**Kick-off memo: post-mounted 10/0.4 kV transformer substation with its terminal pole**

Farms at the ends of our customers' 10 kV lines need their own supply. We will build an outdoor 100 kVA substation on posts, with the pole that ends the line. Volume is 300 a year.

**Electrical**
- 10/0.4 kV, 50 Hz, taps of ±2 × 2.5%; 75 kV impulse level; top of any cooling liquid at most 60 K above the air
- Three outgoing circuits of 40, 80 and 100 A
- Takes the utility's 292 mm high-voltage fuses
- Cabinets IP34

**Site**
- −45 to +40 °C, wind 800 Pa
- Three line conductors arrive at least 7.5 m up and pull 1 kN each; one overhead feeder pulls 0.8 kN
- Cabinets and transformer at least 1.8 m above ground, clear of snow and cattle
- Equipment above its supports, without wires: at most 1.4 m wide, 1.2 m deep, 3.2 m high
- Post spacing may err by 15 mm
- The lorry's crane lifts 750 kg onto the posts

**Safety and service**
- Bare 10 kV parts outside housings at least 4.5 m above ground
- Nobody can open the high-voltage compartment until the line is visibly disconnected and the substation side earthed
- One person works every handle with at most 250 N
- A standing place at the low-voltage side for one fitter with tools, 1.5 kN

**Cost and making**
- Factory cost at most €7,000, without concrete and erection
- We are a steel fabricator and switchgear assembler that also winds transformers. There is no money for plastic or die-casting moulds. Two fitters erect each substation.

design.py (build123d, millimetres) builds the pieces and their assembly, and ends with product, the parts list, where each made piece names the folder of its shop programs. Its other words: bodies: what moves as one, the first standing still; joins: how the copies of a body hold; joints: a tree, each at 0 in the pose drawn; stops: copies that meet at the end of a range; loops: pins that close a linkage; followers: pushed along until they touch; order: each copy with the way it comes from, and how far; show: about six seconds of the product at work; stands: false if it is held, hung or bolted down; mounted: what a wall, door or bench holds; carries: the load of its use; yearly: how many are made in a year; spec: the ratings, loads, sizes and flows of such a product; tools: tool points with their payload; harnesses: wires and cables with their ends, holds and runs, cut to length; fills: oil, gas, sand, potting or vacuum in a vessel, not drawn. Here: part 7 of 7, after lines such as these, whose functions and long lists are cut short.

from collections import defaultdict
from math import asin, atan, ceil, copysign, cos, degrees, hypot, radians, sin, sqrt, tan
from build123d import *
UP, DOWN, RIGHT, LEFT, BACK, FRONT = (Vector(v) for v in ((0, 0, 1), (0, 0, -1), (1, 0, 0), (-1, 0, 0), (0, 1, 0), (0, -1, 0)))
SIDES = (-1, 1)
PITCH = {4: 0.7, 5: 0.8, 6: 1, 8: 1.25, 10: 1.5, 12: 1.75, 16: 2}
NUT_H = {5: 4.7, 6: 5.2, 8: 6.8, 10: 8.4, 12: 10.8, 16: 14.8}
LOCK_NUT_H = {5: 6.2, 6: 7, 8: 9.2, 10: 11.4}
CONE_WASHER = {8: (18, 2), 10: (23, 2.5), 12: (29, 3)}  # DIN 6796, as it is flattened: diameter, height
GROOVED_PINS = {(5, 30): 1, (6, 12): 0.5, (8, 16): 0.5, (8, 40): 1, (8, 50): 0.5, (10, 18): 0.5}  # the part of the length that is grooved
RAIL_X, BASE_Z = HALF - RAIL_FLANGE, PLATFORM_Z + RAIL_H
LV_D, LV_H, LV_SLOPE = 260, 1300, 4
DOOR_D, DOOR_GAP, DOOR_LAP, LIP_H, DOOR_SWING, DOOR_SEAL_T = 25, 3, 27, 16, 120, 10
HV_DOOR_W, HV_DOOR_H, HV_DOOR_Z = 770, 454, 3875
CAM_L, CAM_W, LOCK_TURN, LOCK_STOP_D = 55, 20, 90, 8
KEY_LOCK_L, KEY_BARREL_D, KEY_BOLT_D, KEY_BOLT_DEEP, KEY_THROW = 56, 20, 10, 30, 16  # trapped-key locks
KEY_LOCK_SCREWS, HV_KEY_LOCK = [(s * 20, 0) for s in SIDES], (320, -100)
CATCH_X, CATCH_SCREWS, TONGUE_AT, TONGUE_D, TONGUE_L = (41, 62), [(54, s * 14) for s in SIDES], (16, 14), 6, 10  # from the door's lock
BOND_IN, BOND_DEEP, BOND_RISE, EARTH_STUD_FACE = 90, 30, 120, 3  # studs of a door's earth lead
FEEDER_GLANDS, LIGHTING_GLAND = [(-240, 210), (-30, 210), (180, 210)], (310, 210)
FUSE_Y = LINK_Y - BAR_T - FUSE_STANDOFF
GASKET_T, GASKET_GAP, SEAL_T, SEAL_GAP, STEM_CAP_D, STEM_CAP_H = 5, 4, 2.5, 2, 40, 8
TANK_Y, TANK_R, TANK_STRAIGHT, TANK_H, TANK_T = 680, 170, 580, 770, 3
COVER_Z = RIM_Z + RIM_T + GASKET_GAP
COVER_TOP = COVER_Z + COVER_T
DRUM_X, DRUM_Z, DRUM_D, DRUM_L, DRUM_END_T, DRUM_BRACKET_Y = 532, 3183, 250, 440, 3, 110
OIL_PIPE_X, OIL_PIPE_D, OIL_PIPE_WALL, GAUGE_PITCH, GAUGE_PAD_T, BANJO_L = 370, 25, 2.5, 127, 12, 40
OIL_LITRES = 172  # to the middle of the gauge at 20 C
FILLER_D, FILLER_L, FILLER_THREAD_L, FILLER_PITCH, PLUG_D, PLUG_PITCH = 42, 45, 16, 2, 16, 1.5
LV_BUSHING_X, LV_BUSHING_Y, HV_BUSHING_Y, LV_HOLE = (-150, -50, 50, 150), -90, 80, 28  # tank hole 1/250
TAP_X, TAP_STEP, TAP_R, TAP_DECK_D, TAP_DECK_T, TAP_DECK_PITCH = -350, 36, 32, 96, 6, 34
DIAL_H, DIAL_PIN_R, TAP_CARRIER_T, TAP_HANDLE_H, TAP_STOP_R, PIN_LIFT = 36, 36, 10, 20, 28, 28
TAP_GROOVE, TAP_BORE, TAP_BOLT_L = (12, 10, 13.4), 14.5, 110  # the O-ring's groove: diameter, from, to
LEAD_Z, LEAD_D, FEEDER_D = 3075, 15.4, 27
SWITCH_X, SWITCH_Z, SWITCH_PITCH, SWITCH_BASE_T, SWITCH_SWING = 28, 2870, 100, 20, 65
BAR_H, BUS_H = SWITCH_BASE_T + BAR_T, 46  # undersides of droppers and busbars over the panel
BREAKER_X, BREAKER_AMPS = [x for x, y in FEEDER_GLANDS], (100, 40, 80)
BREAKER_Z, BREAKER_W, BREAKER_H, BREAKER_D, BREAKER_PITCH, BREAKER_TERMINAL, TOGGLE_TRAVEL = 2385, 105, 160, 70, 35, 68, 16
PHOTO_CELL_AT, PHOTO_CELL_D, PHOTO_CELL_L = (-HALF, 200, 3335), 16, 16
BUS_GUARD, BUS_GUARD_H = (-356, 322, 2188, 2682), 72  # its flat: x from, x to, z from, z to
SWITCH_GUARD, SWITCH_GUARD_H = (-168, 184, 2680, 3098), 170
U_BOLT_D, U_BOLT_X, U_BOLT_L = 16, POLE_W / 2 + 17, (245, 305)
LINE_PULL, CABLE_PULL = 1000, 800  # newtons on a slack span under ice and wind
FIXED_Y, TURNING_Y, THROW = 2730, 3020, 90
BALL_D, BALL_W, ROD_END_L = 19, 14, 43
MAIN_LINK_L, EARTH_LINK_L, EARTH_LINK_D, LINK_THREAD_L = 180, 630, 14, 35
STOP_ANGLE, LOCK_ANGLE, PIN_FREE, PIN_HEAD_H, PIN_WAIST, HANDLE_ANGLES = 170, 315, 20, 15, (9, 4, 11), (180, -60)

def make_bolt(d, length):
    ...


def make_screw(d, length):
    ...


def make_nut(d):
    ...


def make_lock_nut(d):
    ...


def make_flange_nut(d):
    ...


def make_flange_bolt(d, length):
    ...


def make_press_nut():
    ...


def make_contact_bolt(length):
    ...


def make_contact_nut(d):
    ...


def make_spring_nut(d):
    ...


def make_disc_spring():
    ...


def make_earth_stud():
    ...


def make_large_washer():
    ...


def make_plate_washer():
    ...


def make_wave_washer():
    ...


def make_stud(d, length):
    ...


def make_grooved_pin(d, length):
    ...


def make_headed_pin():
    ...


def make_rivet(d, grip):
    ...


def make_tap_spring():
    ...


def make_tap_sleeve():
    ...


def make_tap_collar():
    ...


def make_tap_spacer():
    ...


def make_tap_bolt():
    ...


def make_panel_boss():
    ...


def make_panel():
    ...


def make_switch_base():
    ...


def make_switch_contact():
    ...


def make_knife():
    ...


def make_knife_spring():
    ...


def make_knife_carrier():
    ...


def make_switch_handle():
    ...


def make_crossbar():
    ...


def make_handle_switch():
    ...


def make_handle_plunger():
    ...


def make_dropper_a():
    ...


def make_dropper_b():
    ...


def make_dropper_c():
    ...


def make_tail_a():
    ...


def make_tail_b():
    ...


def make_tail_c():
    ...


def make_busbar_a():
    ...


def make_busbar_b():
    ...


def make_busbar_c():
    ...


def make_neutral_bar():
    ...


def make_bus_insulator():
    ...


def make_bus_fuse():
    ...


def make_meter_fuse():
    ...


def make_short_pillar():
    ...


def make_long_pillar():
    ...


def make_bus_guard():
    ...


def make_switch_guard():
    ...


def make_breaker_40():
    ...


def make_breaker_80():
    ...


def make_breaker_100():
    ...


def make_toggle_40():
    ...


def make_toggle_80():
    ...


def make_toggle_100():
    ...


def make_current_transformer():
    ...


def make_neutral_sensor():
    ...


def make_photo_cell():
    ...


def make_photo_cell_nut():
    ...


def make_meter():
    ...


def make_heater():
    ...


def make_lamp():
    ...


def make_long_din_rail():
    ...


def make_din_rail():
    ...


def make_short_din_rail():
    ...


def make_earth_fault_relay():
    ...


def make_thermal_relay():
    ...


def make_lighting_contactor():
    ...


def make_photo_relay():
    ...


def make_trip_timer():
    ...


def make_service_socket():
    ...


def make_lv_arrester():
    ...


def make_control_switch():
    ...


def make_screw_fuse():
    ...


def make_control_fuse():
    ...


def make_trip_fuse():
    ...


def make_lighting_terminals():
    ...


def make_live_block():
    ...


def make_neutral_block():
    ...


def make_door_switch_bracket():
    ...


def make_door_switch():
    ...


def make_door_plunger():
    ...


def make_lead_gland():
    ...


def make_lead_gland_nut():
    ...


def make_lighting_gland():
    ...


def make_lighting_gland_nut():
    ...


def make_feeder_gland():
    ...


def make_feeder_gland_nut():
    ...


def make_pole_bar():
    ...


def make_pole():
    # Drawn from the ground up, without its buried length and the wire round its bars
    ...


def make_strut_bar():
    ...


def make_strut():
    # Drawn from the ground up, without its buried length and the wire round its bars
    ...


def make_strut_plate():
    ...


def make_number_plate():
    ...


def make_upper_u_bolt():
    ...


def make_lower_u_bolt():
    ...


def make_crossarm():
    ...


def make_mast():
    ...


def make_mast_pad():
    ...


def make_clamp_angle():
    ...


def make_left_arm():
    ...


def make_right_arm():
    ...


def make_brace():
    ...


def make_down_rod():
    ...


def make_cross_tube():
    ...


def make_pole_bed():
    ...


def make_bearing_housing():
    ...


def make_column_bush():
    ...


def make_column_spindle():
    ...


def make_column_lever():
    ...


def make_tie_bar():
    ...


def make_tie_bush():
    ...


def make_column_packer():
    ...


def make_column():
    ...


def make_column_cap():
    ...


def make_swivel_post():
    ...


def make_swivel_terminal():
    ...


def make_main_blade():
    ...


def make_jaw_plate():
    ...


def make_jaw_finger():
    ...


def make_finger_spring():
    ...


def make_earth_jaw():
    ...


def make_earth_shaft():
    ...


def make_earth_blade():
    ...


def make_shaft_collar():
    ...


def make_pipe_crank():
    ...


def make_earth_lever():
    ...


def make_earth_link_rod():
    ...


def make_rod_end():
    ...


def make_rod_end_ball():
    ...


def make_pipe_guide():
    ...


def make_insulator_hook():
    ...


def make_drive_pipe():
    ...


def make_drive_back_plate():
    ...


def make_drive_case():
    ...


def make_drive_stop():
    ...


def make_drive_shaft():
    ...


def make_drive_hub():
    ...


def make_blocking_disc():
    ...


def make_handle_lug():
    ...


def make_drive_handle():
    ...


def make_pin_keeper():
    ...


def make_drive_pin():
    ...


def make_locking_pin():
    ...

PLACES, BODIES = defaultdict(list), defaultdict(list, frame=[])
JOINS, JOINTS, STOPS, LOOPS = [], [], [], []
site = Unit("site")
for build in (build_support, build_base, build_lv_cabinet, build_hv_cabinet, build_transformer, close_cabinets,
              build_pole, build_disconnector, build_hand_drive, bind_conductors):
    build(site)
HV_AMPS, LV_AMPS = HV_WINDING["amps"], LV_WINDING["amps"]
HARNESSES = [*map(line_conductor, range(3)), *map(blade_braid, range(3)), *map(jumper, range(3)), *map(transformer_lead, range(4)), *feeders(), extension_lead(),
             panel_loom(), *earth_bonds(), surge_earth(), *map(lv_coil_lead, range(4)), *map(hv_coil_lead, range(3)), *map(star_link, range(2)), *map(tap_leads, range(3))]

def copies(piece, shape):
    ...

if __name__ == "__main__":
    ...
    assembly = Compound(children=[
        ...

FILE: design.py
        *copies("Tap spring", make_tap_spring()),  # Tap spring
        *copies("Tap sleeve", make_tap_sleeve()),  # Tap sleeve
        *copies("Tap collar", make_tap_collar()),  # Tap collar
        *copies("Tap spacer", make_tap_spacer()),  # Tap spacer
        *copies("Tap bolt", make_tap_bolt()),  # Tap bolt
        *copies("Panel boss", make_panel_boss()),  # Panel boss
        *copies("Panel", make_panel()),  # Panel
        *copies("Switch base", make_switch_base()),  # Switch base
        *copies("Switch contact", make_switch_contact()),  # Switch contact
        *copies("Knife", make_knife()),  # Knife
        *copies("Knife spring", make_knife_spring()),  # Knife spring
        *copies("Knife carrier", make_knife_carrier()),  # Knife carrier
        *copies("Switch handle", make_switch_handle()),  # Switch handle
        *copies("Crossbar", make_crossbar()),  # Crossbar
        *copies("Dropper A", make_dropper_a()),  # Dropper A
        *copies("Dropper B", make_dropper_b()),  # Dropper B
        *copies("Dropper C", make_dropper_c()),  # Dropper C
        *copies("Tail A", make_tail_a()),  # Tail A
        *copies("Tail B", make_tail_b()),  # Tail B
        *copies("Tail C", make_tail_c()),  # Tail C
        *copies("Busbar A", make_busbar_a()),  # Busbar A
        *copies("Busbar B", make_busbar_b()),  # Busbar B
        *copies("Busbar C", make_busbar_c()),  # Busbar C
        *copies("Neutral bar", make_neutral_bar()),  # Neutral bar
        *copies("Bus insulator", make_bus_insulator()),  # Bus insulator
        *copies("Short pillar", make_short_pillar()),  # Short pillar
        *copies("Long pillar", make_long_pillar()),  # Long pillar
        *copies("Bus guard", make_bus_guard()),  # Bus guard
        *copies("Switch guard", make_switch_guard()),  # Switch guard
        *copies("Breaker 40", make_breaker_40()),  # Breaker 40
        *copies("Breaker 80", make_breaker_80()),  # Breaker 80
        *copies("Breaker 100", make_breaker_100()),  # Breaker 100
        *copies("Toggle 40", make_toggle_40()),  # Toggle 40
        *copies("Toggle 80", make_toggle_80()),  # Toggle 80
        *copies("Toggle 100", make_toggle_100()),  # Toggle 100
        *copies("Current transformer", make_current_transformer()),  # Current transformer
        *copies("Neutral sensor", make_neutral_sensor()),  # Neutral sensor
        *copies("Photo cell", make_photo_cell()),
        *copies("Photo cell nut", make_photo_cell_nut()),
        *copies("Meter", make_meter()),  # Meter
        *copies("Heater", make_heater()),  # Heater
        *copies("Lamp", make_lamp()),  # Lamp
        *copies("DIN rail", make_din_rail()),  # DIN rail
        *copies("Short DIN rail", make_short_din_rail()),  # Short DIN rail
        *copies("Long DIN rail", make_long_din_rail()),  # Long DIN rail
        *copies("Earth fault relay", make_earth_fault_relay()),  # Earth fault relay
        *copies("Thermal relay", make_thermal_relay()),  # Thermal relay
        *copies("Lighting contactor", make_lighting_contactor()),  # Lighting contactor
        *copies("Photo relay", make_photo_relay()),
        *copies("Trip timer", make_trip_timer()),  # Trip timer
        *copies("Service socket", make_service_socket()),  # Service socket
        *copies("LV arrester", make_lv_arrester()),  # LV arrester
        *copies("Control switch", make_control_switch()),  # Control switch
        *copies("Screw fuse", make_screw_fuse()),  # Screw fuse
        *copies("Control fuse", make_control_fuse()),  # Control fuse
        *copies("Trip fuse", make_trip_fuse()),  # Trip fuse
        *copies("Bus fuse", make_bus_fuse()),  # Bus fuse
        *copies("Meter fuse", make_meter_fuse()),  # Meter fuse
        *copies("Lighting terminals", make_lighting_terminals()),  # Lighting terminals
        *copies("Live block", make_live_block()),  # Live block
        *copies("Neutral block", make_neutral_block()),  # Neutral block
        *copies("Door switch bracket", make_door_switch_bracket()),  # Door switch bracket
        *copies("Door switch", make_door_switch()),  # Door switch
        *copies("Door plunger", make_door_plunger()),  # Door plunger
        *copies("Handle switch", make_handle_switch()),  # Handle switch
        *copies("Handle plunger", make_handle_plunger()),  # Handle plunger
        *copies("Lead gland", make_lead_gland()),  # Lead gland
        *copies("Lead gland nut", make_lead_gland_nut()),  # Lead gland nut
        *copies("Lighting gland", make_lighting_gland()),  # Lighting gland
        *copies("Lighting gland nut", make_lighting_gland_nut()),  # Lighting gland nut
        *copies("Feeder gland", make_feeder_gland()),  # Feeder gland
        *copies("Feeder gland nut", make_feeder_gland_nut()),  # Feeder gland nut
        *copies("Pole", make_pole()),  # Pole
        *copies("Pole bar", make_pole_bar()),  # Pole bar
        *copies("Strut", make_strut()),  # Strut
        *copies("Strut bar", make_strut_bar()),  # Strut bar
        *copies("Strut plate", make_strut_plate()),  # Strut plate
        *copies("Number plate", make_number_plate()),  # Number plate
        *copies("Upper U bolt", make_upper_u_bolt()),  # Upper U bolt
        *copies("Lower U bolt", make_lower_u_bolt()),  # Lower U bolt
        *copies("Crossarm", make_crossarm()),  # Crossarm
        *copies("Mast", make_mast()),  # Mast
        *copies("Mast pad", make_mast_pad()),  # Mast pad
        *copies("Clamp angle", make_clamp_angle()),  # Clamp angle
        *copies("Left arm", make_left_arm()),  # Left arm
        *copies("Right arm", make_right_arm()),  # Right arm
        *copies("Brace", make_brace()),  # Brace
        *copies("Down rod", make_down_rod()),  # Down rod
        *copies("Cross tube", make_cross_tube()),  # Cross tube
        *copies("Pole bed", make_pole_bed()),  # Pole bed
        *copies("Bearing housing", make_bearing_housing()),  # Bearing housing
        *copies("Column bush", make_column_bush()),  # Column bush
        *copies("Column spindle", make_column_spindle()),  # Column spindle
        *copies("Column lever", make_column_lever()),  # Column lever
        *copies("Tie bar", make_tie_bar()),  # Tie bar
        *copies("Tie bush", make_tie_bush()),  # Tie bush
        *copies("Column packer", make_column_packer()),  # Column packer
        *copies("Column", make_column()),  # Column
        *copies("Column cap", make_column_cap()),  # Column cap
        *copies("Main blade", make_main_blade()),  # Main blade
        *copies("Swivel post", make_swivel_post()),  # Swivel post
        *copies("Swivel terminal", make_swivel_terminal()),  # Swivel terminal
        *copies("Jaw plate", make_jaw_plate()),  # Jaw plate
        *copies("Jaw finger", make_jaw_finger()),  # Jaw finger
        *copies("Finger spring", make_finger_spring()),  # Finger spring
        *copies("Earth jaw", make_earth_jaw()),  # Earth jaw
        *copies("Earth shaft", make_earth_shaft()),  # Earth shaft
        *copies("Earth blade", make_earth_blade()),  # Earth blade
        *copies("Shaft collar", make_shaft_collar()),  # Shaft collar
        *copies("Pipe crank", make_pipe_crank()),  # Pipe crank
        *copies("Earth lever", make_earth_lever()),  # Earth lever
        *copies("Earth link rod", make_earth_link_rod()),  # Earth link rod
        *copies("Rod end", make_rod_end()),  # Rod end
        *copies("Rod end ball", make_rod_end_ball()),  # Rod end ball
        *copies("Pipe guide", make_pipe_guide()),  # Pipe guide
        *copies("Insulator hook", make_insulator_hook()),  # Insulator hook
        *copies("Drive pipe", make_drive_pipe()),  # Drive pipe
        *copies("Drive back plate", make_drive_back_plate()),  # Drive back plate
        *copies("Drive case", make_drive_case()),  # Drive case
        *copies("Drive stop", make_drive_stop()),  # Drive stop
        *copies("Drive shaft", make_drive_shaft()),  # Drive shaft
        *copies("Drive hub", make_drive_hub()),  # Drive hub
        *copies("Blocking disc", make_blocking_disc()),  # Blocking disc
        *copies("Handle lug", make_handle_lug()),  # Handle lug
        *copies("Drive handle", make_drive_handle()),  # Drive handle
        *copies("Pin keeper", make_pin_keeper()),  # Pin keeper
        *copies("Locking pin", make_locking_pin()),  # Locking pin
        *copies("Drive pin", make_drive_pin()),  # Drive pin
        *copies("Press nut", make_press_nut()),  # Press nut
        *copies("Contact bolt M8x16", make_contact_bolt(16)),  # Contact bolt M8x16
        *copies("Contact bolt M8x20", make_contact_bolt(20)),  # Contact bolt M8x20
        *copies("Contact nut M10", make_contact_nut(10)),  # Contact nut M10
        *copies("Contact nut M12", make_contact_nut(12)),  # Contact nut M12
        *copies("Spring nut M5", make_spring_nut(5)),  # Spring nut M5
        *copies("Spring nut M6", make_spring_nut(6)),  # Spring nut M6
        *copies("Through bolt M16x200", make_bolt(16, 200)),  # Through bolt M16x200
        *copies("Through bolt M16x260", make_bolt(16, 260)),  # Through bolt M16x260
        *copies("Large washer", make_large_washer()),  # Large washer
        *copies("Plate washer", make_plate_washer()),  # Plate washer
        *copies("Disc spring", make_disc_spring()),  # Disc spring
        *copies("Earth stud", make_earth_stud()),  # Earth stud
        *copies("Flange nut M6", make_flange_nut(6)),  # Flange nut M6
        *copies("Flange nut M8", make_flange_nut(8)),  # Flange nut M8
        *copies("Flange nut M10", make_flange_nut(10)),  # Flange nut M10
        *copies("Flange nut M12", make_flange_nut(12)),  # Flange nut M12
        *copies("Flange nut M16", make_flange_nut(16)),  # Flange nut M16
        *copies("Flange bolt M5x12", make_flange_bolt(5, 12)),  # Flange bolt M5x12
        *copies("Flange bolt M8x16", make_flange_bolt(8, 16)),  # Flange bolt M8x16
        *copies("Flange bolt M8x20", make_flange_bolt(8, 20)),  # Flange bolt M8x20
        *copies("Flange bolt M10x16", make_flange_bolt(10, 16)),  # Flange bolt M10x16
        *copies("Flange bolt M10x20", make_flange_bolt(10, 20)),  # Flange bolt M10x20
        *copies("Flange bolt M10x25", make_flange_bolt(10, 25)),  # Flange bolt M10x25
        *copies("Flange bolt M12x20", make_flange_bolt(12, 20)),  # Flange bolt M12x20
        *copies("Flange bolt M12x25", make_flange_bolt(12, 25)),  # Flange bolt M12x25
        *copies("Flange bolt M12x30", make_flange_bolt(12, 30)),  # Flange bolt M12x30
        *copies("Precoated bolt M5x12", make_bolt(5, 12)),  # Precoated bolt M5x12
        *copies("Precoated bolt M8x16", make_bolt(8, 16)),  # Precoated bolt M8x16
        *copies("Precoated bolt M8x20", make_bolt(8, 20)),  # Precoated bolt M8x20
        *copies("Precoated bolt M8x35", make_bolt(8, 35)),  # Precoated bolt M8x35
        *copies("Precoated bolt M10x40", make_bolt(10, 40)),  # Precoated bolt M10x40
        *copies("Bolt M5x30", make_bolt(5, 30)),  # Bolt M5x30
        *copies("Bolt M6x12", make_bolt(6, 12)),  # Bolt M6x12
        *copies("Bolt M6x16", make_bolt(6, 16)),  # Bolt M6x16
        *copies("Bolt M6x40", make_bolt(6, 40)),  # Bolt M6x40
        *copies("Bolt M8x12", make_bolt(8, 12)),  # Bolt M8x12
        *copies("Bolt M8x16", make_bolt(8, 16)),  # Bolt M8x16
        *copies("Bolt M8x20", make_bolt(8, 20)),  # Bolt M8x20
        *copies("Bolt M8x25", make_bolt(8, 25)),  # Bolt M8x25
        *copies("Bolt M10x16", make_bolt(10, 16)),  # Bolt M10x16
        *copies("Bolt M10x20", make_bolt(10, 20)),  # Bolt M10x20
        *copies("Bolt M10x25", make_bolt(10, 25)),  # Bolt M10x25
        *copies("Bolt M10x35", make_bolt(10, 35)),  # Bolt M10x35
        *copies("Bolt M10x40", make_bolt(10, 40)),  # Bolt M10x40
        *copies("Bolt M10x50", make_bolt(10, 50)),  # Bolt M10x50
        *copies("Bolt M12x20", make_bolt(12, 20)),  # Bolt M12x20
        *copies("Bolt M12x25", make_bolt(12, 25)),  # Bolt M12x25
        *copies("Bolt M12x40", make_bolt(12, 40)),  # Bolt M12x40
        *copies("Grooved pin 5x30", make_grooved_pin(5, 30)),  # Grooved pin 5x30
        *copies("Grooved pin 6x12", make_grooved_pin(6, 12)),  # Grooved pin 6x12
        *copies("Grooved pin 8x16", make_grooved_pin(8, 16)),  # Grooved pin 8x16
        *copies("Grooved pin 8x40", make_grooved_pin(8, 40)),  # Grooved pin 8x40
        *copies("Grooved pin 8x50", make_grooved_pin(8, 50)),  # Grooved pin 8x50
        *copies("Grooved pin 10x18", make_grooved_pin(10, 18)),  # Grooved pin 10x18
        *copies("Headed pin", make_headed_pin()),  # Headed pin
        *copies("Lock nut M8", make_lock_nut(8)),  # Lock nut M8
        *copies("Lock nut M10", make_lock_nut(10)),  # Lock nut M10
        *copies("Nut M10", make_nut(10)),  # Nut M10
        *copies("Nut M12", make_nut(12)),  # Nut M12
        *copies("Rivet 3x3", make_rivet(3, 3)),  # Rivet 3x3
        *copies("Rivet 4x7", make_rivet(4, 7)),  # Rivet 4x7
        *copies("Screw M5x8", make_screw(5, 8)),  # Screw M5x8
        *copies("Screw M5x10", make_screw(5, 10)),  # Screw M5x10
        *copies("Screw M5x12", make_screw(5, 12)),  # Screw M5x12
        *copies("Screw M5x16", make_screw(5, 16)),  # Screw M5x16
        *copies("Screw M5x25", make_screw(5, 25)),  # Screw M5x25
        *copies("Screw M5x60", make_screw(5, 60)),  # Screw M5x60
        *copies("Screw M6x12", make_screw(6, 12)),  # Screw M6x12
        *copies("Screw M6x16", make_screw(6, 16)),  # Screw M6x16
        *copies("Screw M6x30", make_screw(6, 30)),  # Screw M6x30
        *copies("Stud M10x180", make_stud(10, MAIN_LINK_L)),  # Stud M10x180
        *copies("Stud M12x170", make_stud(12, 170)),  # Stud M12x170
        *copies("Stud M12x430", make_stud(12, 430)),  # Stud M12x430
        *copies("Wave washer M8", make_wave_washer()),  # Wave washer M8
    ])


def made(material, finish, *names):
    return {name: {"folder": name.lower().replace(" ", "_"), "material": material, "finish": finish} for name in names}


def bought(what, finish, material, grams, *threads):
    return {"bought": what, "finish": finish, "material": material, "grams": grams, **({"threads": threads} if threads else {})}


def male(d, start, end, pitch=None):
    return {"male": True, "d": d, "pitch": pitch or PITCH[d], "from": [0, 0, start], "to": [0, 0, end]}


def female(d, start, end, pitch=None, x=0, y=0):
    return {"male": False, "d": d, "pitch": pitch or PITCH[d], "from": [x, y, start], "to": [x, y, end]}


def u_bolt_threads(length):
    return [{**male(U_BOLT_D, 0, 0), "from": [s * U_BOLT_X, -length, 0], "to": [s * U_BOLT_X, 70 - length, 0]} for s in SIDES]


STANDARDS = {"Bolt": "ISO4017", "Screw": "ISO7045", "Nut": "ISO4032", "Lock nut": "ISO7040", "Washer": "ISO7089",
             "Wave washer": "DIN137", "Stud": "ROD", "Rivet": "RIVET"}
BREAKER_THREADS = [female(8, BAR_H, 8, x=k * BREAKER_PITCH, y=s * BREAKER_TERMINAL) for k in (-1, 0, 1) for s in SIDES]
ROD_END_THREAD = {"male": False, "d": 10, "pitch": PITCH[10], "from": [ROD_END_L, 0, 0], "to": [ROD_END_L - 22, 0, 0]}
KEY_LOCK, LOAD_LOCK = (f"trapped-key bolt interlock, bolt 10 x 16, key code {code}" for code in "AB")
ACCESS_LOCK = "trapped-key access interlock for a hinged door, bolt 10 x 16 freed by the tongue of its catch, key code A"
KEY_LOCK_THREADS = [female(5, 0, -12, x=x) for x, _ in KEY_LOCK_SCREWS]
PIECES = {
    **made("concrete", "#b9b3a6 concrete", "Post", "Sill", "Pole", "Strut"),
    **made("structural steel S355", "steel", "Post bar", "Pole bar", "Strut bar"),
    **made("mild steel S235", "#33302f paint", "Head channel", "Back channel", "Post cap", "Beam tie", "Cross plate", "Tie plate"),
    **made("mild steel S235", "#b4603a paint", "Left beam", "Right beam", "LV duct", "Duct cap", "HV duct"),
    **made("mild steel S235", "#c4c0b8 paint", "Beam gusset", "Deck lug", "Lifting gusset", "Foot gusset",
           "Line front bar", "Line side bar", "Line stub", "Line strut", "Line strap", "Line pin", "Pin bracket", "Tie bridge", "Anchor bar",
           "Arrester bracket"),
    **made("mild steel S235", "#52302a paint", "Earth strip", "Earth rod", "Earth rod band", "Drive back plate", "Down rod"),
    **made("mild steel S235", "#453d39 paint", "Deck beam", "Deck end plate", "Deck slat", "Deck edge", "Ladder pin"),
    **made("structural steel S355", "#cf9a78 paint", "Right rail", "Left rail"),
    **made("structural steel S355", "#c4c0b8 paint", "Left upright", "Right upright"),
    **made("mild steel S235", "#8d959c paint", "Rail tie", "LV shell", "LV front", "LV floor", "LV roof", "Grab rail", "HV shell", "HV front",
           "HV floor", "HV roof", "Frame knuckle", "Door knuckle", "Lock bush", "Padlock eye", "Panel boss", "Door switch bracket",
           "LV rain lip", "HV rain lip", "Lock stop", "Lock keeper", "Front stiffener", "Stiffener pad", "Back rib", "Threshold", "Earth boss"),
    **made("mild steel S235", "#85898b paint", "LV door", "HV door", "Stay track"),
    **made("mild steel S235", "#d9ceb2 paint", "Hood wall", "Hood lid"),
    **made("foam", "black rubber", "LV door seal", "HV door seal"),
    **made("mild steel S235", "zinc steel", "Lock spindle", "Lock cam", "Spacer", "Ball spacer", "Bushing clamp", "Support insert", "Drive shaft", "Locking pin",
           "Drive pin", "Door stay", "Earth link rod", "Surge earth bar"),
    **made("aluminium 5052-H32", "white paint", "Warning plate", "Number plate"),
    **made("aluminium 5052-H32", "aluminium", "Rating plate"),
    **made("structural steel S355", "#3a2f2d paint", "Insulator pin", "Mast"),
    **made("mild steel S235", "#3a2f2d paint", "Strut plate", "Crossarm", "Mast pad", "Clamp angle", "Left arm", "Right arm", "Brace",
           "Cross tube", "Pole bed", "Bearing housing", "Column spindle", "Column lever", "Tie bar", "Column packer", "Column cap", "Earth shaft",
           "Earth blade", "Shaft collar", "Pipe crank", "Earth lever", "Pipe guide", "Insulator hook", "Drive pipe"),
    **made("porcelain", "#2f1a16 plastic", "Pin insulator", "Fuse support", "HV bushing", "LV bushing", "LV bushing foot", "Column"),
    **made("porcelain", "#e9e6dd plastic", "Roof bushing", "Fuse tube", "Arrester housing"),
    **made("brass C360", "brass", "Roof stem", "Stem cap", "Stem collar", "HV stem", "LV stem", "Tap contact", "Indicator cup", "Indicator button", "Swivel post"),
    **made("rubber NBR", "black rubber", "Bushing gasket", "Stem seal", "Cover gasket", "LV gasket"),
    **made("phosphor bronze", "silver", "Fuse clip", "Tap bridge", "Earth jaw"),
    **made("bronze CuSn12", "bronze", "Column bush", "Tie bush"),
    **made("copper ETP", "silver", "Fuse cap", "Indicator cap", "Switch contact", "Knife", "Main blade", "Swivel terminal", "Jaw plate", "Jaw finger"),
    **made("copper ETP", "copper", "Phase riser", "Star riser", "Star bar"),
    **made("ceramic C410", "#d9cfb8 plastic", "Fuse core"),
    **made("fine silver", "silver", "Fuse element"),
    **made("aluminium 1350", "aluminium", "Middle link", "Outer link", "Down link", "Transformer link", "Dropper A", "Dropper B", "Dropper C",
           "Tail A", "Tail B", "Tail C", "Busbar A", "Busbar B", "Busbar C", "Neutral bar"),
    **made("aluminium 6061-T6", "aluminium", "Arrester cap", "Arrester foot", "Arrester spacer", "Tap handle"),
    **made("aluminium 1050-H14", "aluminium", "Bursting disc"),
    **made("rubber EPDM", "black rubber", "Arrester gasket"),
    **made("stainless steel 304", "stainless steel", "Arrester spring", "Finger spring", "Knife spring", "Indicator spring", "Tap spring", "Pilot wire"),
    **made("mild steel S235", "#d3dae2 paint", "Tank floor", "Skid", "Tank end", "Drain end", "Fin wall", "Tank rim", "Lifting hook", "Plug boss",
           "Tapped boss", "Tank cover", "Thermometer pocket", "Conservator shell", "Conservator front", "Conservator back", "Filler neck",
           "Front saddle", "Rear saddle", "Oil pipe", "Tap gland", "Cover lug", "Wall bar"),
    **made("grain-oriented electrical steel", "steel", "Core yoke", "Outer limb", "Middle limb"),
    **made("mild steel S235", "steel", "Yoke clamp", "Core foot", "Tap carrier", "Gasket stop", "Core locator", "Gauge pad"),
    **made("pressboard", "#b08a54 plastic", "Clamp pad", "Phase barrier", "Foot pad"),
    **made("laminated pressboard", "#c09c64 plastic", "Coil ring", "Duct batten", "Coil collar", "Lead board", "Lead cleat"),
    **made("beech", "beech", "Coil wedge"),
    **made("insulation winding", "#a8794a plastic", "LV tube", "HV tube"),
    **made("copper winding", "copper", "LV coil", "HV coil"),
    **made("G10 laminate", "#b9b27a plastic", "Tap shaft", "Knife carrier", "Switch handle", "Crossbar"),
    **made("phenolic laminate", "#5a3320 plastic", "Tap deck", "Tap sleeve", "Tap collar", "Tap spacer", "Switch base"),
    **made("galvanised steel DX51D", "zinc steel", "Panel"),
    **made("PC V0", "clear", "Bus guard", "Switch guard"),
    **made("mild steel S235", "#a5402f paint", "Drive case", "Drive hub", "Blocking disc", "Handle lug", "Drive handle", "Pin keeper", "Drive stop"),
    "Outlet box": bought("outdoor socket box 400 V 32 A with 230 V outlet, each behind its own breaker and a 30 mA RCD, IP44", "#7a3f30 paint", "mild steel S235", 2600),
    "Trailing socket": bought("rubber trailing socket 230 V 16 A, IP44", "black rubber", "PA6", 140),
    "Side tie": bought("helical side tie of coated wire for a 35 mm2 conductor, neck 72", "#3a3a3a plastic", "stainless steel 304", 20),
    "Dead end grip": bought("preformed helical dead-end grip of wire for a 35 mm2 conductor, neck 72, holds 12 kN", "zinc steel", "spring steel", 260),
    "Anchor clamp": bought("wedge anchor clamp with stainless bail for a cable of 25 to 30, holds 6 kN", "black plastic", "PA6-GF30", 380),
    "Weld stud": bought("weld stud ISO 13918 PD M10x45", "steel", "mild steel S235", 26, male(10, 45, 5)),
    "Varistor": bought("zinc oxide varistor disc 42 x 30, 3 kV, 10 kA", "dark grey plastic", "ceramic ZnO varistor", 230),
    "Oil plug": bought("screw plug DIN 910 M16x1.5 with sealing ring", "zinc steel", "mild steel S235", 40, male(PLUG_D, 0, -12, PLUG_PITCH)),
    "Oil gauge": bought("column oil level gauge, 127 between centres", "clear", "PC", 120),
    "Banjo bolt": bought("banjo bolt M12 with sealing rings", "zinc steel", "mild steel S235", 38, male(12, -14, -BANJO_L)),
    "Breather cap": bought("filler cap M42x2 with silica gel breather", "#cdbdb8 paint", "aluminium 6061-T6", 260, female(FILLER_D, 0, FILLER_THREAD_L, FILLER_PITCH)),
    "Tap seal": {"bought": "ORING 12x2.5"},
    "Tap bolt": bought("glass-epoxy hexagon bolt M8x110", "#b9b27a plastic", "G10 laminate", 12, male(8, -80, -TAP_BOLT_L)),
    "Bus insulator": bought("busbar stand-off insulator 1 kV, 46 high, stud M6, insert M8", "#9c2a20 plastic", "BMC", 60, male(6, 0, -8), female(8, BUS_H, BUS_H - 14)),
    "Short pillar": bought("insulating spacer M6 x 72, male and female", "black plastic", "PA6-GF30 V0", 14, male(6, 0, -8), female(6, BUS_GUARD_H, BUS_GUARD_H - 14)),
    "Long pillar": bought("insulating spacer M6 x 170, male and female", "black plastic", "PA6-GF30 V0", 30, male(6, 0, -8), female(6, SWITCH_GUARD_H, SWITCH_GUARD_H - 14)),
    "Breaker 40": bought("moulded-case breaker 3-pole 400 V 40 A 10 kA with shunt trip", "#2d2f33 plastic", "BMC", 1500, *BREAKER_THREADS),
    "Breaker 80": bought("moulded-case breaker 3-pole 400 V 80 A 10 kA with shunt trip", "#2d2f33 plastic", "BMC", 1500, *BREAKER_THREADS),
    "Breaker 100": bought("moulded-case breaker 3-pole 400 V 100 A 10 kA with shunt trip", "#2d2f33 plastic", "BMC", 1500, *BREAKER_THREADS),
    "Toggle 40": bought("moulded-case breaker 3-pole 400 V 40 A 10 kA with shunt trip", "#c0281e plastic", "BMC", 10),
    "Toggle 80": bought("moulded-case breaker 3-pole 400 V 80 A 10 kA with shunt trip", "#c0281e plastic", "BMC", 10),
    "Toggle 100": bought("moulded-case breaker 3-pole 400 V 100 A 10 kA with shunt trip", "#c0281e plastic", "BMC", 10),
    "Current transformer": bought("current transformer 150/5 A 0.66 kV, CT window for bar 25x4", "black plastic", "PC V0", 400),
    "Meter": bought("three-phase energy meter 3 x 230/400 V 5 A", "#d8d8d2 plastic", "PC V0", 1500),
    "Heater": bought("wire-wound heating resistor 680 ohm 50 W in aluminium case", "aluminium", "aluminium 6063-T6", 60),
    "Lamp": bought("bulkhead lamp 230 V 7 W", "white plastic", "PC V0", 150),
    "Neutral sensor": bought("ring current transformer 100/1 A, bore 26, insert M6", "black plastic", "PC V0", 60, female(6, 0, 12)),
    "Photo cell": bought("light sensor for a twilight relay, M16x1.5, IP65", "white plastic", "PC V0", 15, male(PHOTO_CELL_D, 0, -PHOTO_CELL_L, 1.5)),
    "Photo cell nut": bought("gland lock nut M16x1.5", "black plastic", "PA6", 2, female(PHOTO_CELL_D, 0, 6, 1.5)),
    "DIN rail": bought("DIN rail 35 x 7.5, slotted, 135 long", "zinc steel", "galvanised steel DX51D", 44),
    "Short DIN rail": bought("DIN rail 35 x 7.5, slotted, 60 long", "zinc steel", "galvanised steel DX51D", 20),
    "Long DIN rail": bought("DIN rail 35 x 7.5, slotted, 410 long", "zinc steel", "galvanised steel DX51D", 133),
    "Live block": bought("rail distribution block 400 V 63 A, six ways", "#8a8d90 plastic", "PA6 V0", 50),
    "Neutral block": bought("rail distribution block 400 V 63 A, six ways, blue", "#2f5fa8 plastic", "PA6 V0", 50),
    "Control fuse": bought("D01 screw fuse 10 A in its rail base, 1.5 modules", "white plastic", "ceramic steatite", 90),
    "Trip fuse": bought("D01 screw fuse 6 A in its rail base, 1.5 modules", "white plastic", "ceramic steatite", 90),
    "Bus fuse": bought("cartridge fuse 10x38 gG 32 A 400 V in a busbar-mounting holder, stud M8 with conical washer", "black plastic", "BMC", 55, male(8, 0, -14)),
    "Meter fuse": bought("cartridge fuse 10x38 gG 2 A 400 V in a sealable busbar-mounting holder, stud M8 with conical washer", "black plastic", "BMC", 55, male(8, 0, -14)),
    "Lighting terminals": bought("rail terminal block 400 V 32 A, three through ways", "#8a8d90 plastic", "PA6 V0", 45),
    "Earth fault relay": bought("current relay 1 A for earth faults, changeover contact 230 V, 2 modules", "#d8d8d2 plastic", "PC V0", 150),
    "Thermal relay": bought("thermal overload relay 5 A, 2 modules", "#d8d8d2 plastic", "PC V0", 160),
    "Lighting contactor": bought("contactor 3-pole 25 A, coil 230 V, 2 modules", "#d8d8d2 plastic", "PC V0", 230),
    "Photo relay": bought("twilight relay 230 V, 2 modules", "#d8d8d2 plastic", "PC V0", 120),
    "Trip timer": bought("single-shot timer relay 230 V 8 A, set to 0.5 s, 1 module", "#d8d8d2 plastic", "PC V0", 70),
    "Service socket": bought("rail socket 230 V 16 A, 3 modules", "#d8d8d2 plastic", "PC V0", 110),
    "LV arrester": bought("surge arrester 280 V 20 kA, 1 module", "#b8422e plastic", "PC V0", 110),
    "Control switch": bought("rail changeover switch 230 V 16 A, 1 module", "#d8d8d2 plastic", "PC V0", 70),
    "Screw fuse": bought("D01 screw fuse 16 A in its rail base, 1.5 modules", "white plastic", "ceramic steatite", 90),
    "Door switch": bought("door limit switch 230 V 6 A with sprung plunger", "black plastic", "PA6-GF30 V0", 65),
    "Door plunger": bought("door limit switch 230 V 6 A with sprung plunger", "#c0281e plastic", "PA6-GF30 V0", 5),
    "Handle switch": bought("limit switch 230 V 6 A, one make and one break contact, with sprung plunger", "black plastic", "PA6-GF30 V0", 55),
    "Handle plunger": bought("limit switch 230 V 6 A, one make and one break contact, with sprung plunger", "#c0281e plastic", "PA6-GF30 V0", 4),
    "Key lock": bought(KEY_LOCK, "brass", "brass CW617N", 480, *KEY_LOCK_THREADS),
    "Key lock bolt": bought(KEY_LOCK, "stainless steel", "stainless steel 304", 32),
    "Interlock key": bought(KEY_LOCK, "stainless steel", "stainless steel 304", 16),
    "Access lock": bought(ACCESS_LOCK, "brass", "brass CW617N", 720, *KEY_LOCK_THREADS),
    "Access lock bolt": bought(ACCESS_LOCK, "stainless steel", "stainless steel 304", 32),
    "Access catch": bought("frame catch with tongue for the access interlock", "stainless steel", "stainless steel 304", 240,
                           *[female(5, -DOOR_D, -DOOR_D - 12, x=x, y=y) for x, y in CATCH_SCREWS]),
    "Load lock": bought(LOAD_LOCK, "brass", "brass CW617N", 470, *KEY_LOCK_THREADS),
    "Load lock bolt": bought(LOAD_LOCK, "stainless steel", "stainless steel 304", 32),
    "Load key": bought(LOAD_LOCK, "stainless steel", "stainless steel 304", 16),
    "Press nut": bought("self-clinching nut M8 for a hole of 10.5", "zinc steel", "steel C45", 4, female(8, 5.5, -2.2)),
    **{f"Contact bolt M8x{length}": bought(f"hexagon bolt M8x{length} with captive conical spring washer DIN 6900-5", "zinc steel", "bolt steel 23MnB4", grams,
                                           male(8, 0, CONE_WASHER[8][1] - length)) for length, grams in ((16, 14), (20, 15))},
    **{f"Contact nut M{d}": bought(f"hexagon nut M{d} with captive conical spring washer", "zinc steel", "bolt steel 23MnB4", grams,
                                   female(d, CONE_WASHER[d][1], CONE_WASHER[d][1] + NUT_H[d])) for d, grams in ((10, 16), (12, 27))},
    **{f"Spring nut M{d}": bought(f"nylon-insert lock nut with flange DIN 6926 M{d}", "zinc steel", "bolt steel 23MnB4", grams, female(d, 0, LOCK_NUT_H[d]))
       for d, grams in ((5, 2), (6, 3))},
    **{f"Through bolt M16x{length}": bought(f"hexagon bolt ISO 4014 M16x{length}, hot-dip galvanised", "zinc steel", "bolt steel 23MnB4", grams, male(16, thread - length, -length))
       for length, thread, grams in ((200, 44, 340), (260, 57, 430))},
    "Plate washer": bought("extra large washer ISO 7094, 16", "zinc steel", "mild steel S235", 87),
    "Large washer": bought("large washer 5.3 x 20 x 1.5", "zinc steel", "mild steel S235", 3),
    **{f"Grooved pin {d}x{length}": bought(f"grooved pin ISO {8740 if part == 1 else 8745} {d}x{length}", "zinc steel", "free-cutting steel 11SMnPb30", grams)
       for ((d, length), part), grams in zip(GROOVED_PINS.items(), (5, 3, 6, 16, 20, 11))},
    "Headed pin": bought("grooved pin with round head ISO 8746 8x12", "zinc steel", "cold-heading steel C10C", 9),
    "Disc spring": bought("disc spring DIN 2093 A 20, 20 x 10.2 x 1.1, 1500 N", "zinc steel", "spring steel", 2),
    "Earth stud": bought("earthing weld stud M6x14 with contact flange", "copper", "mild steel S235", 6, male(6, 14, EARTH_STUD_FACE)),
    **{f"Flange nut M{d}": bought(f"serrated flange nut DIN 6923 M{d}", "zinc steel", "bolt steel 23MnB4", grams, female(d, 0, d))
       for d, grams in ((6, 3), (8, 7), (10, 11), (12, 19), (16, 44))},
    **{f"Flange bolt M{d}x{length}": bought(f"serrated flange bolt DIN 6921 M{d}x{length}", "zinc steel", "bolt steel 23MnB4", grams, male(d, 0, -length))
       for d, length, grams in ((5, 12, 4), (8, 16, 15), (8, 20, 16), (10, 16, 25), (10, 20, 27), (10, 25, 30), (12, 20, 45), (12, 25, 48), (12, 30, 52))},
    **{f"Precoated bolt M{d}x{length}": bought(f"hexagon bolt M{d}x{length} with thread-locking coat DIN 267-27", "zinc steel", "bolt steel 23MnB4", grams, male(d, 0, -length))
       for d, length, grams in ((5, 12, 3), (8, 16, 11), (8, 20, 12), (8, 35, 17), (10, 40, 31))},
    "Lead gland": bought("cable gland M25x1.5", "black plastic", "PA6", 20, male(25, 0, -10, 1.5)),
    "Lead gland nut": bought("gland lock nut M25x1.5", "black plastic", "PA6", 4, female(25, 0, 6, 1.5)),
    "Lighting gland": bought("cable gland M25x1.5 with sealing membrane", "black plastic", "PA6", 21, male(25, 0, -10, 1.5)),
    "Lighting gland nut": bought("gland lock nut M25x1.5", "black plastic", "PA6", 4, female(25, 0, 6, 1.5)),
    "Feeder gland": bought("cable gland M40x1.5", "black plastic", "PA6", 55, male(40, 0, -10, 1.5)),
    "Feeder gland nut": bought("gland lock nut M40x1.5", "black plastic", "PA6", 9, female(40, 0, 6, 1.5)),
    "Upper U bolt": bought("U-bolt pole clamp M16, 204 x 245", "#3a2f2d paint", "mild steel S235", 1050, *u_bolt_threads(U_BOLT_L[0])),
    "Lower U bolt": bought("U-bolt pole clamp M16, 204 x 305", "#3a2f2d paint", "mild steel S235", 1240, *u_bolt_threads(U_BOLT_L[1])),
    "Rod end": bought("rod end ISO 12240-4 K, M10 female", "zinc steel", "steel C45", 62, ROD_END_THREAD),
    "Rod end ball": bought("rod end ISO 12240-4 K, M10 female", "chrome", "bearing steel 100Cr6", 14),
    **{name: {"bought": f"{STANDARDS[kind]} {size}"} for name in PLACES for kind, _, size in [name.rpartition(" ")] if kind in STANDARDS and size[-1].isdigit()},
}
for name in ("Earth rod band", "Fuse clip", "Side tie"):
    PIECES[name]["flexible"] = True

product = {
    "name": "Post-mounted transformer substation 10/0.4 kV, 100 kVA",
    "yearly": 300,
    "pieces": PIECES,
    "bodies": BODIES,
    "joins": JOINS,
    "joints": JOINTS,
    "stops": STOPS,
    "loops": LOOPS,
    "followers": [{"joint": "door switch", "between": ["Door plunger-1", "LV door-1"], "toward": 1},
                  {"joint": "handle switch", "between": ["Handle plunger-1", "Crossbar-1"], "toward": 1}],
    "order": site.steps,
    "harnesses": HARNESSES,
    "stands": False,
    "mounted": ["Post-1", "Post-2", "Sill-1", "Pole-1", "Strut-1"],
    "carries": [{"on": ["Deck slat-2", "Deck slat-3", "Deck slat-4"], "newtons": 1500}],
    "fills": [{"in": "Tank floor-1", "of": "mineral oil", "litres": OIL_LITRES},
              *[{"in": f"Fuse tube-{k}", "of": "quartz sand", "litres": 0.19} for k in (1, 2, 3)]],
    "show": [
        {"move": {"upper lock": LOCK_TURN, "lower lock": LOCK_TURN, "disconnector handle": 90, "disconnector pin": PIN_FREE}, "seconds": 0.7},
        {"move": {"LV door": DOOR_SWING}, "seconds": 1.1},
        {"move": {f"breaker {amps}": TOGGLE_TRAVEL for amps in BREAKER_AMPS}, "seconds": 0.3},
        {"move": {"knife switch": SWITCH_SWING}, "seconds": 0.5},
        {"move": {"switch key": KEY_THROW}, "seconds": 0.2},
        {"move": {"main key": KEY_THROW}, "seconds": 0.2},
        {"move": {"disconnector": THROW, **{f"terminal {phase}": THROW for phase in "ABC"}}, "seconds": 1.1},
        {"move": {"earthing handle": 90, "earthing pin": PIN_FREE}, "seconds": 0.4},
        {"move": {"earthing": THROW}, "seconds": 0.9},
        {"move": {"drive key": KEY_THROW}, "seconds": 0.2},
        {"move": {"door key": KEY_THROW, "HV lock": LOCK_TURN, "tap pin": PIN_LIFT}, "seconds": 0.3},
        {"move": {"HV door": DOOR_SWING, "tap switch": 2 * TAP_STEP}, "seconds": 1.1},
    ],

    "spec": {
        "grams": 3100000,
        # ka, bil_kv and ip are those of the class, without a type test; IP34 is the low-voltage cabinet's, and the hood is open below
        "volts": 10000, "amps": LV_AMPS, "hz": 50, "ka": 12.5, "bil_kv": 75, "watts_lost": 2260, "cooling": "ONAN", "ip": "IP34",
        "loads": [{"joint": "disconnector", "newtons": 250}, {"on": "HV shell-1", "newtons": 700, "way": BACK}, {"in": "Tank end-1", "bar": 0.3},
                  {"on": "Anchor bar-1", "newtons": CABLE_PULL, "way": (-0.5, -0.85, -0.15)},
                  *[{"on": f"Pin insulator-{k}", "newtons": LINE_PULL, "way": BACK} for k in (4, 5)]],
        "hot": {f"Heater-{k}": 80 for k in (1, 2, 3)},
        "flows": [{"of": "oil", "bar": 0.1, "in": (DRUM_X, TANK_Y, DRUM_Z + DRUM_D / 2 + 10), "out": (OIL_PIPE_X, TANK_Y, COVER_Z + 5), "bore": 18}],
        "mates": [["Fuse tube-2", "HV fuse 292"], ["Fuse clip-3", "HV clips 292", (0, FUSE_Y, HV_DOOR_Z), UP], ["DIN rail-1", "DIN rail"],
                  ["HV bushing-2", "bushing 24/250"], ["LV bushing-2", "bushing 1/250", (LV_BUSHING_X[1], TANK_Y + LV_BUSHING_Y, COVER_TOP + GASKET_GAP), DOWN],
                  ["Tank cover-1", "tank hole 24/250", (0, TANK_Y + HV_BUSHING_Y, COVER_TOP), UP],
                  ["Tank cover-1", "tank hole 1/250", (LV_BUSHING_X[1], TANK_Y + LV_BUSHING_Y, COVER_TOP), UP],
                  ["LV floor-1", "gland hole M40", (*FEEDER_GLANDS[0], BASE_Z), DOWN], ["LV shell-1", "gland hole M25", (LV_BUSHING_X[1], LV_D, LEAD_Z), BACK],
                  ["Thermal relay-1", "DIN foot"]],
        "swap": {"pull": FRONT, "grip": "Fuse tube-2", "release": "HV door", "live": False, "tools": False},
    },
}
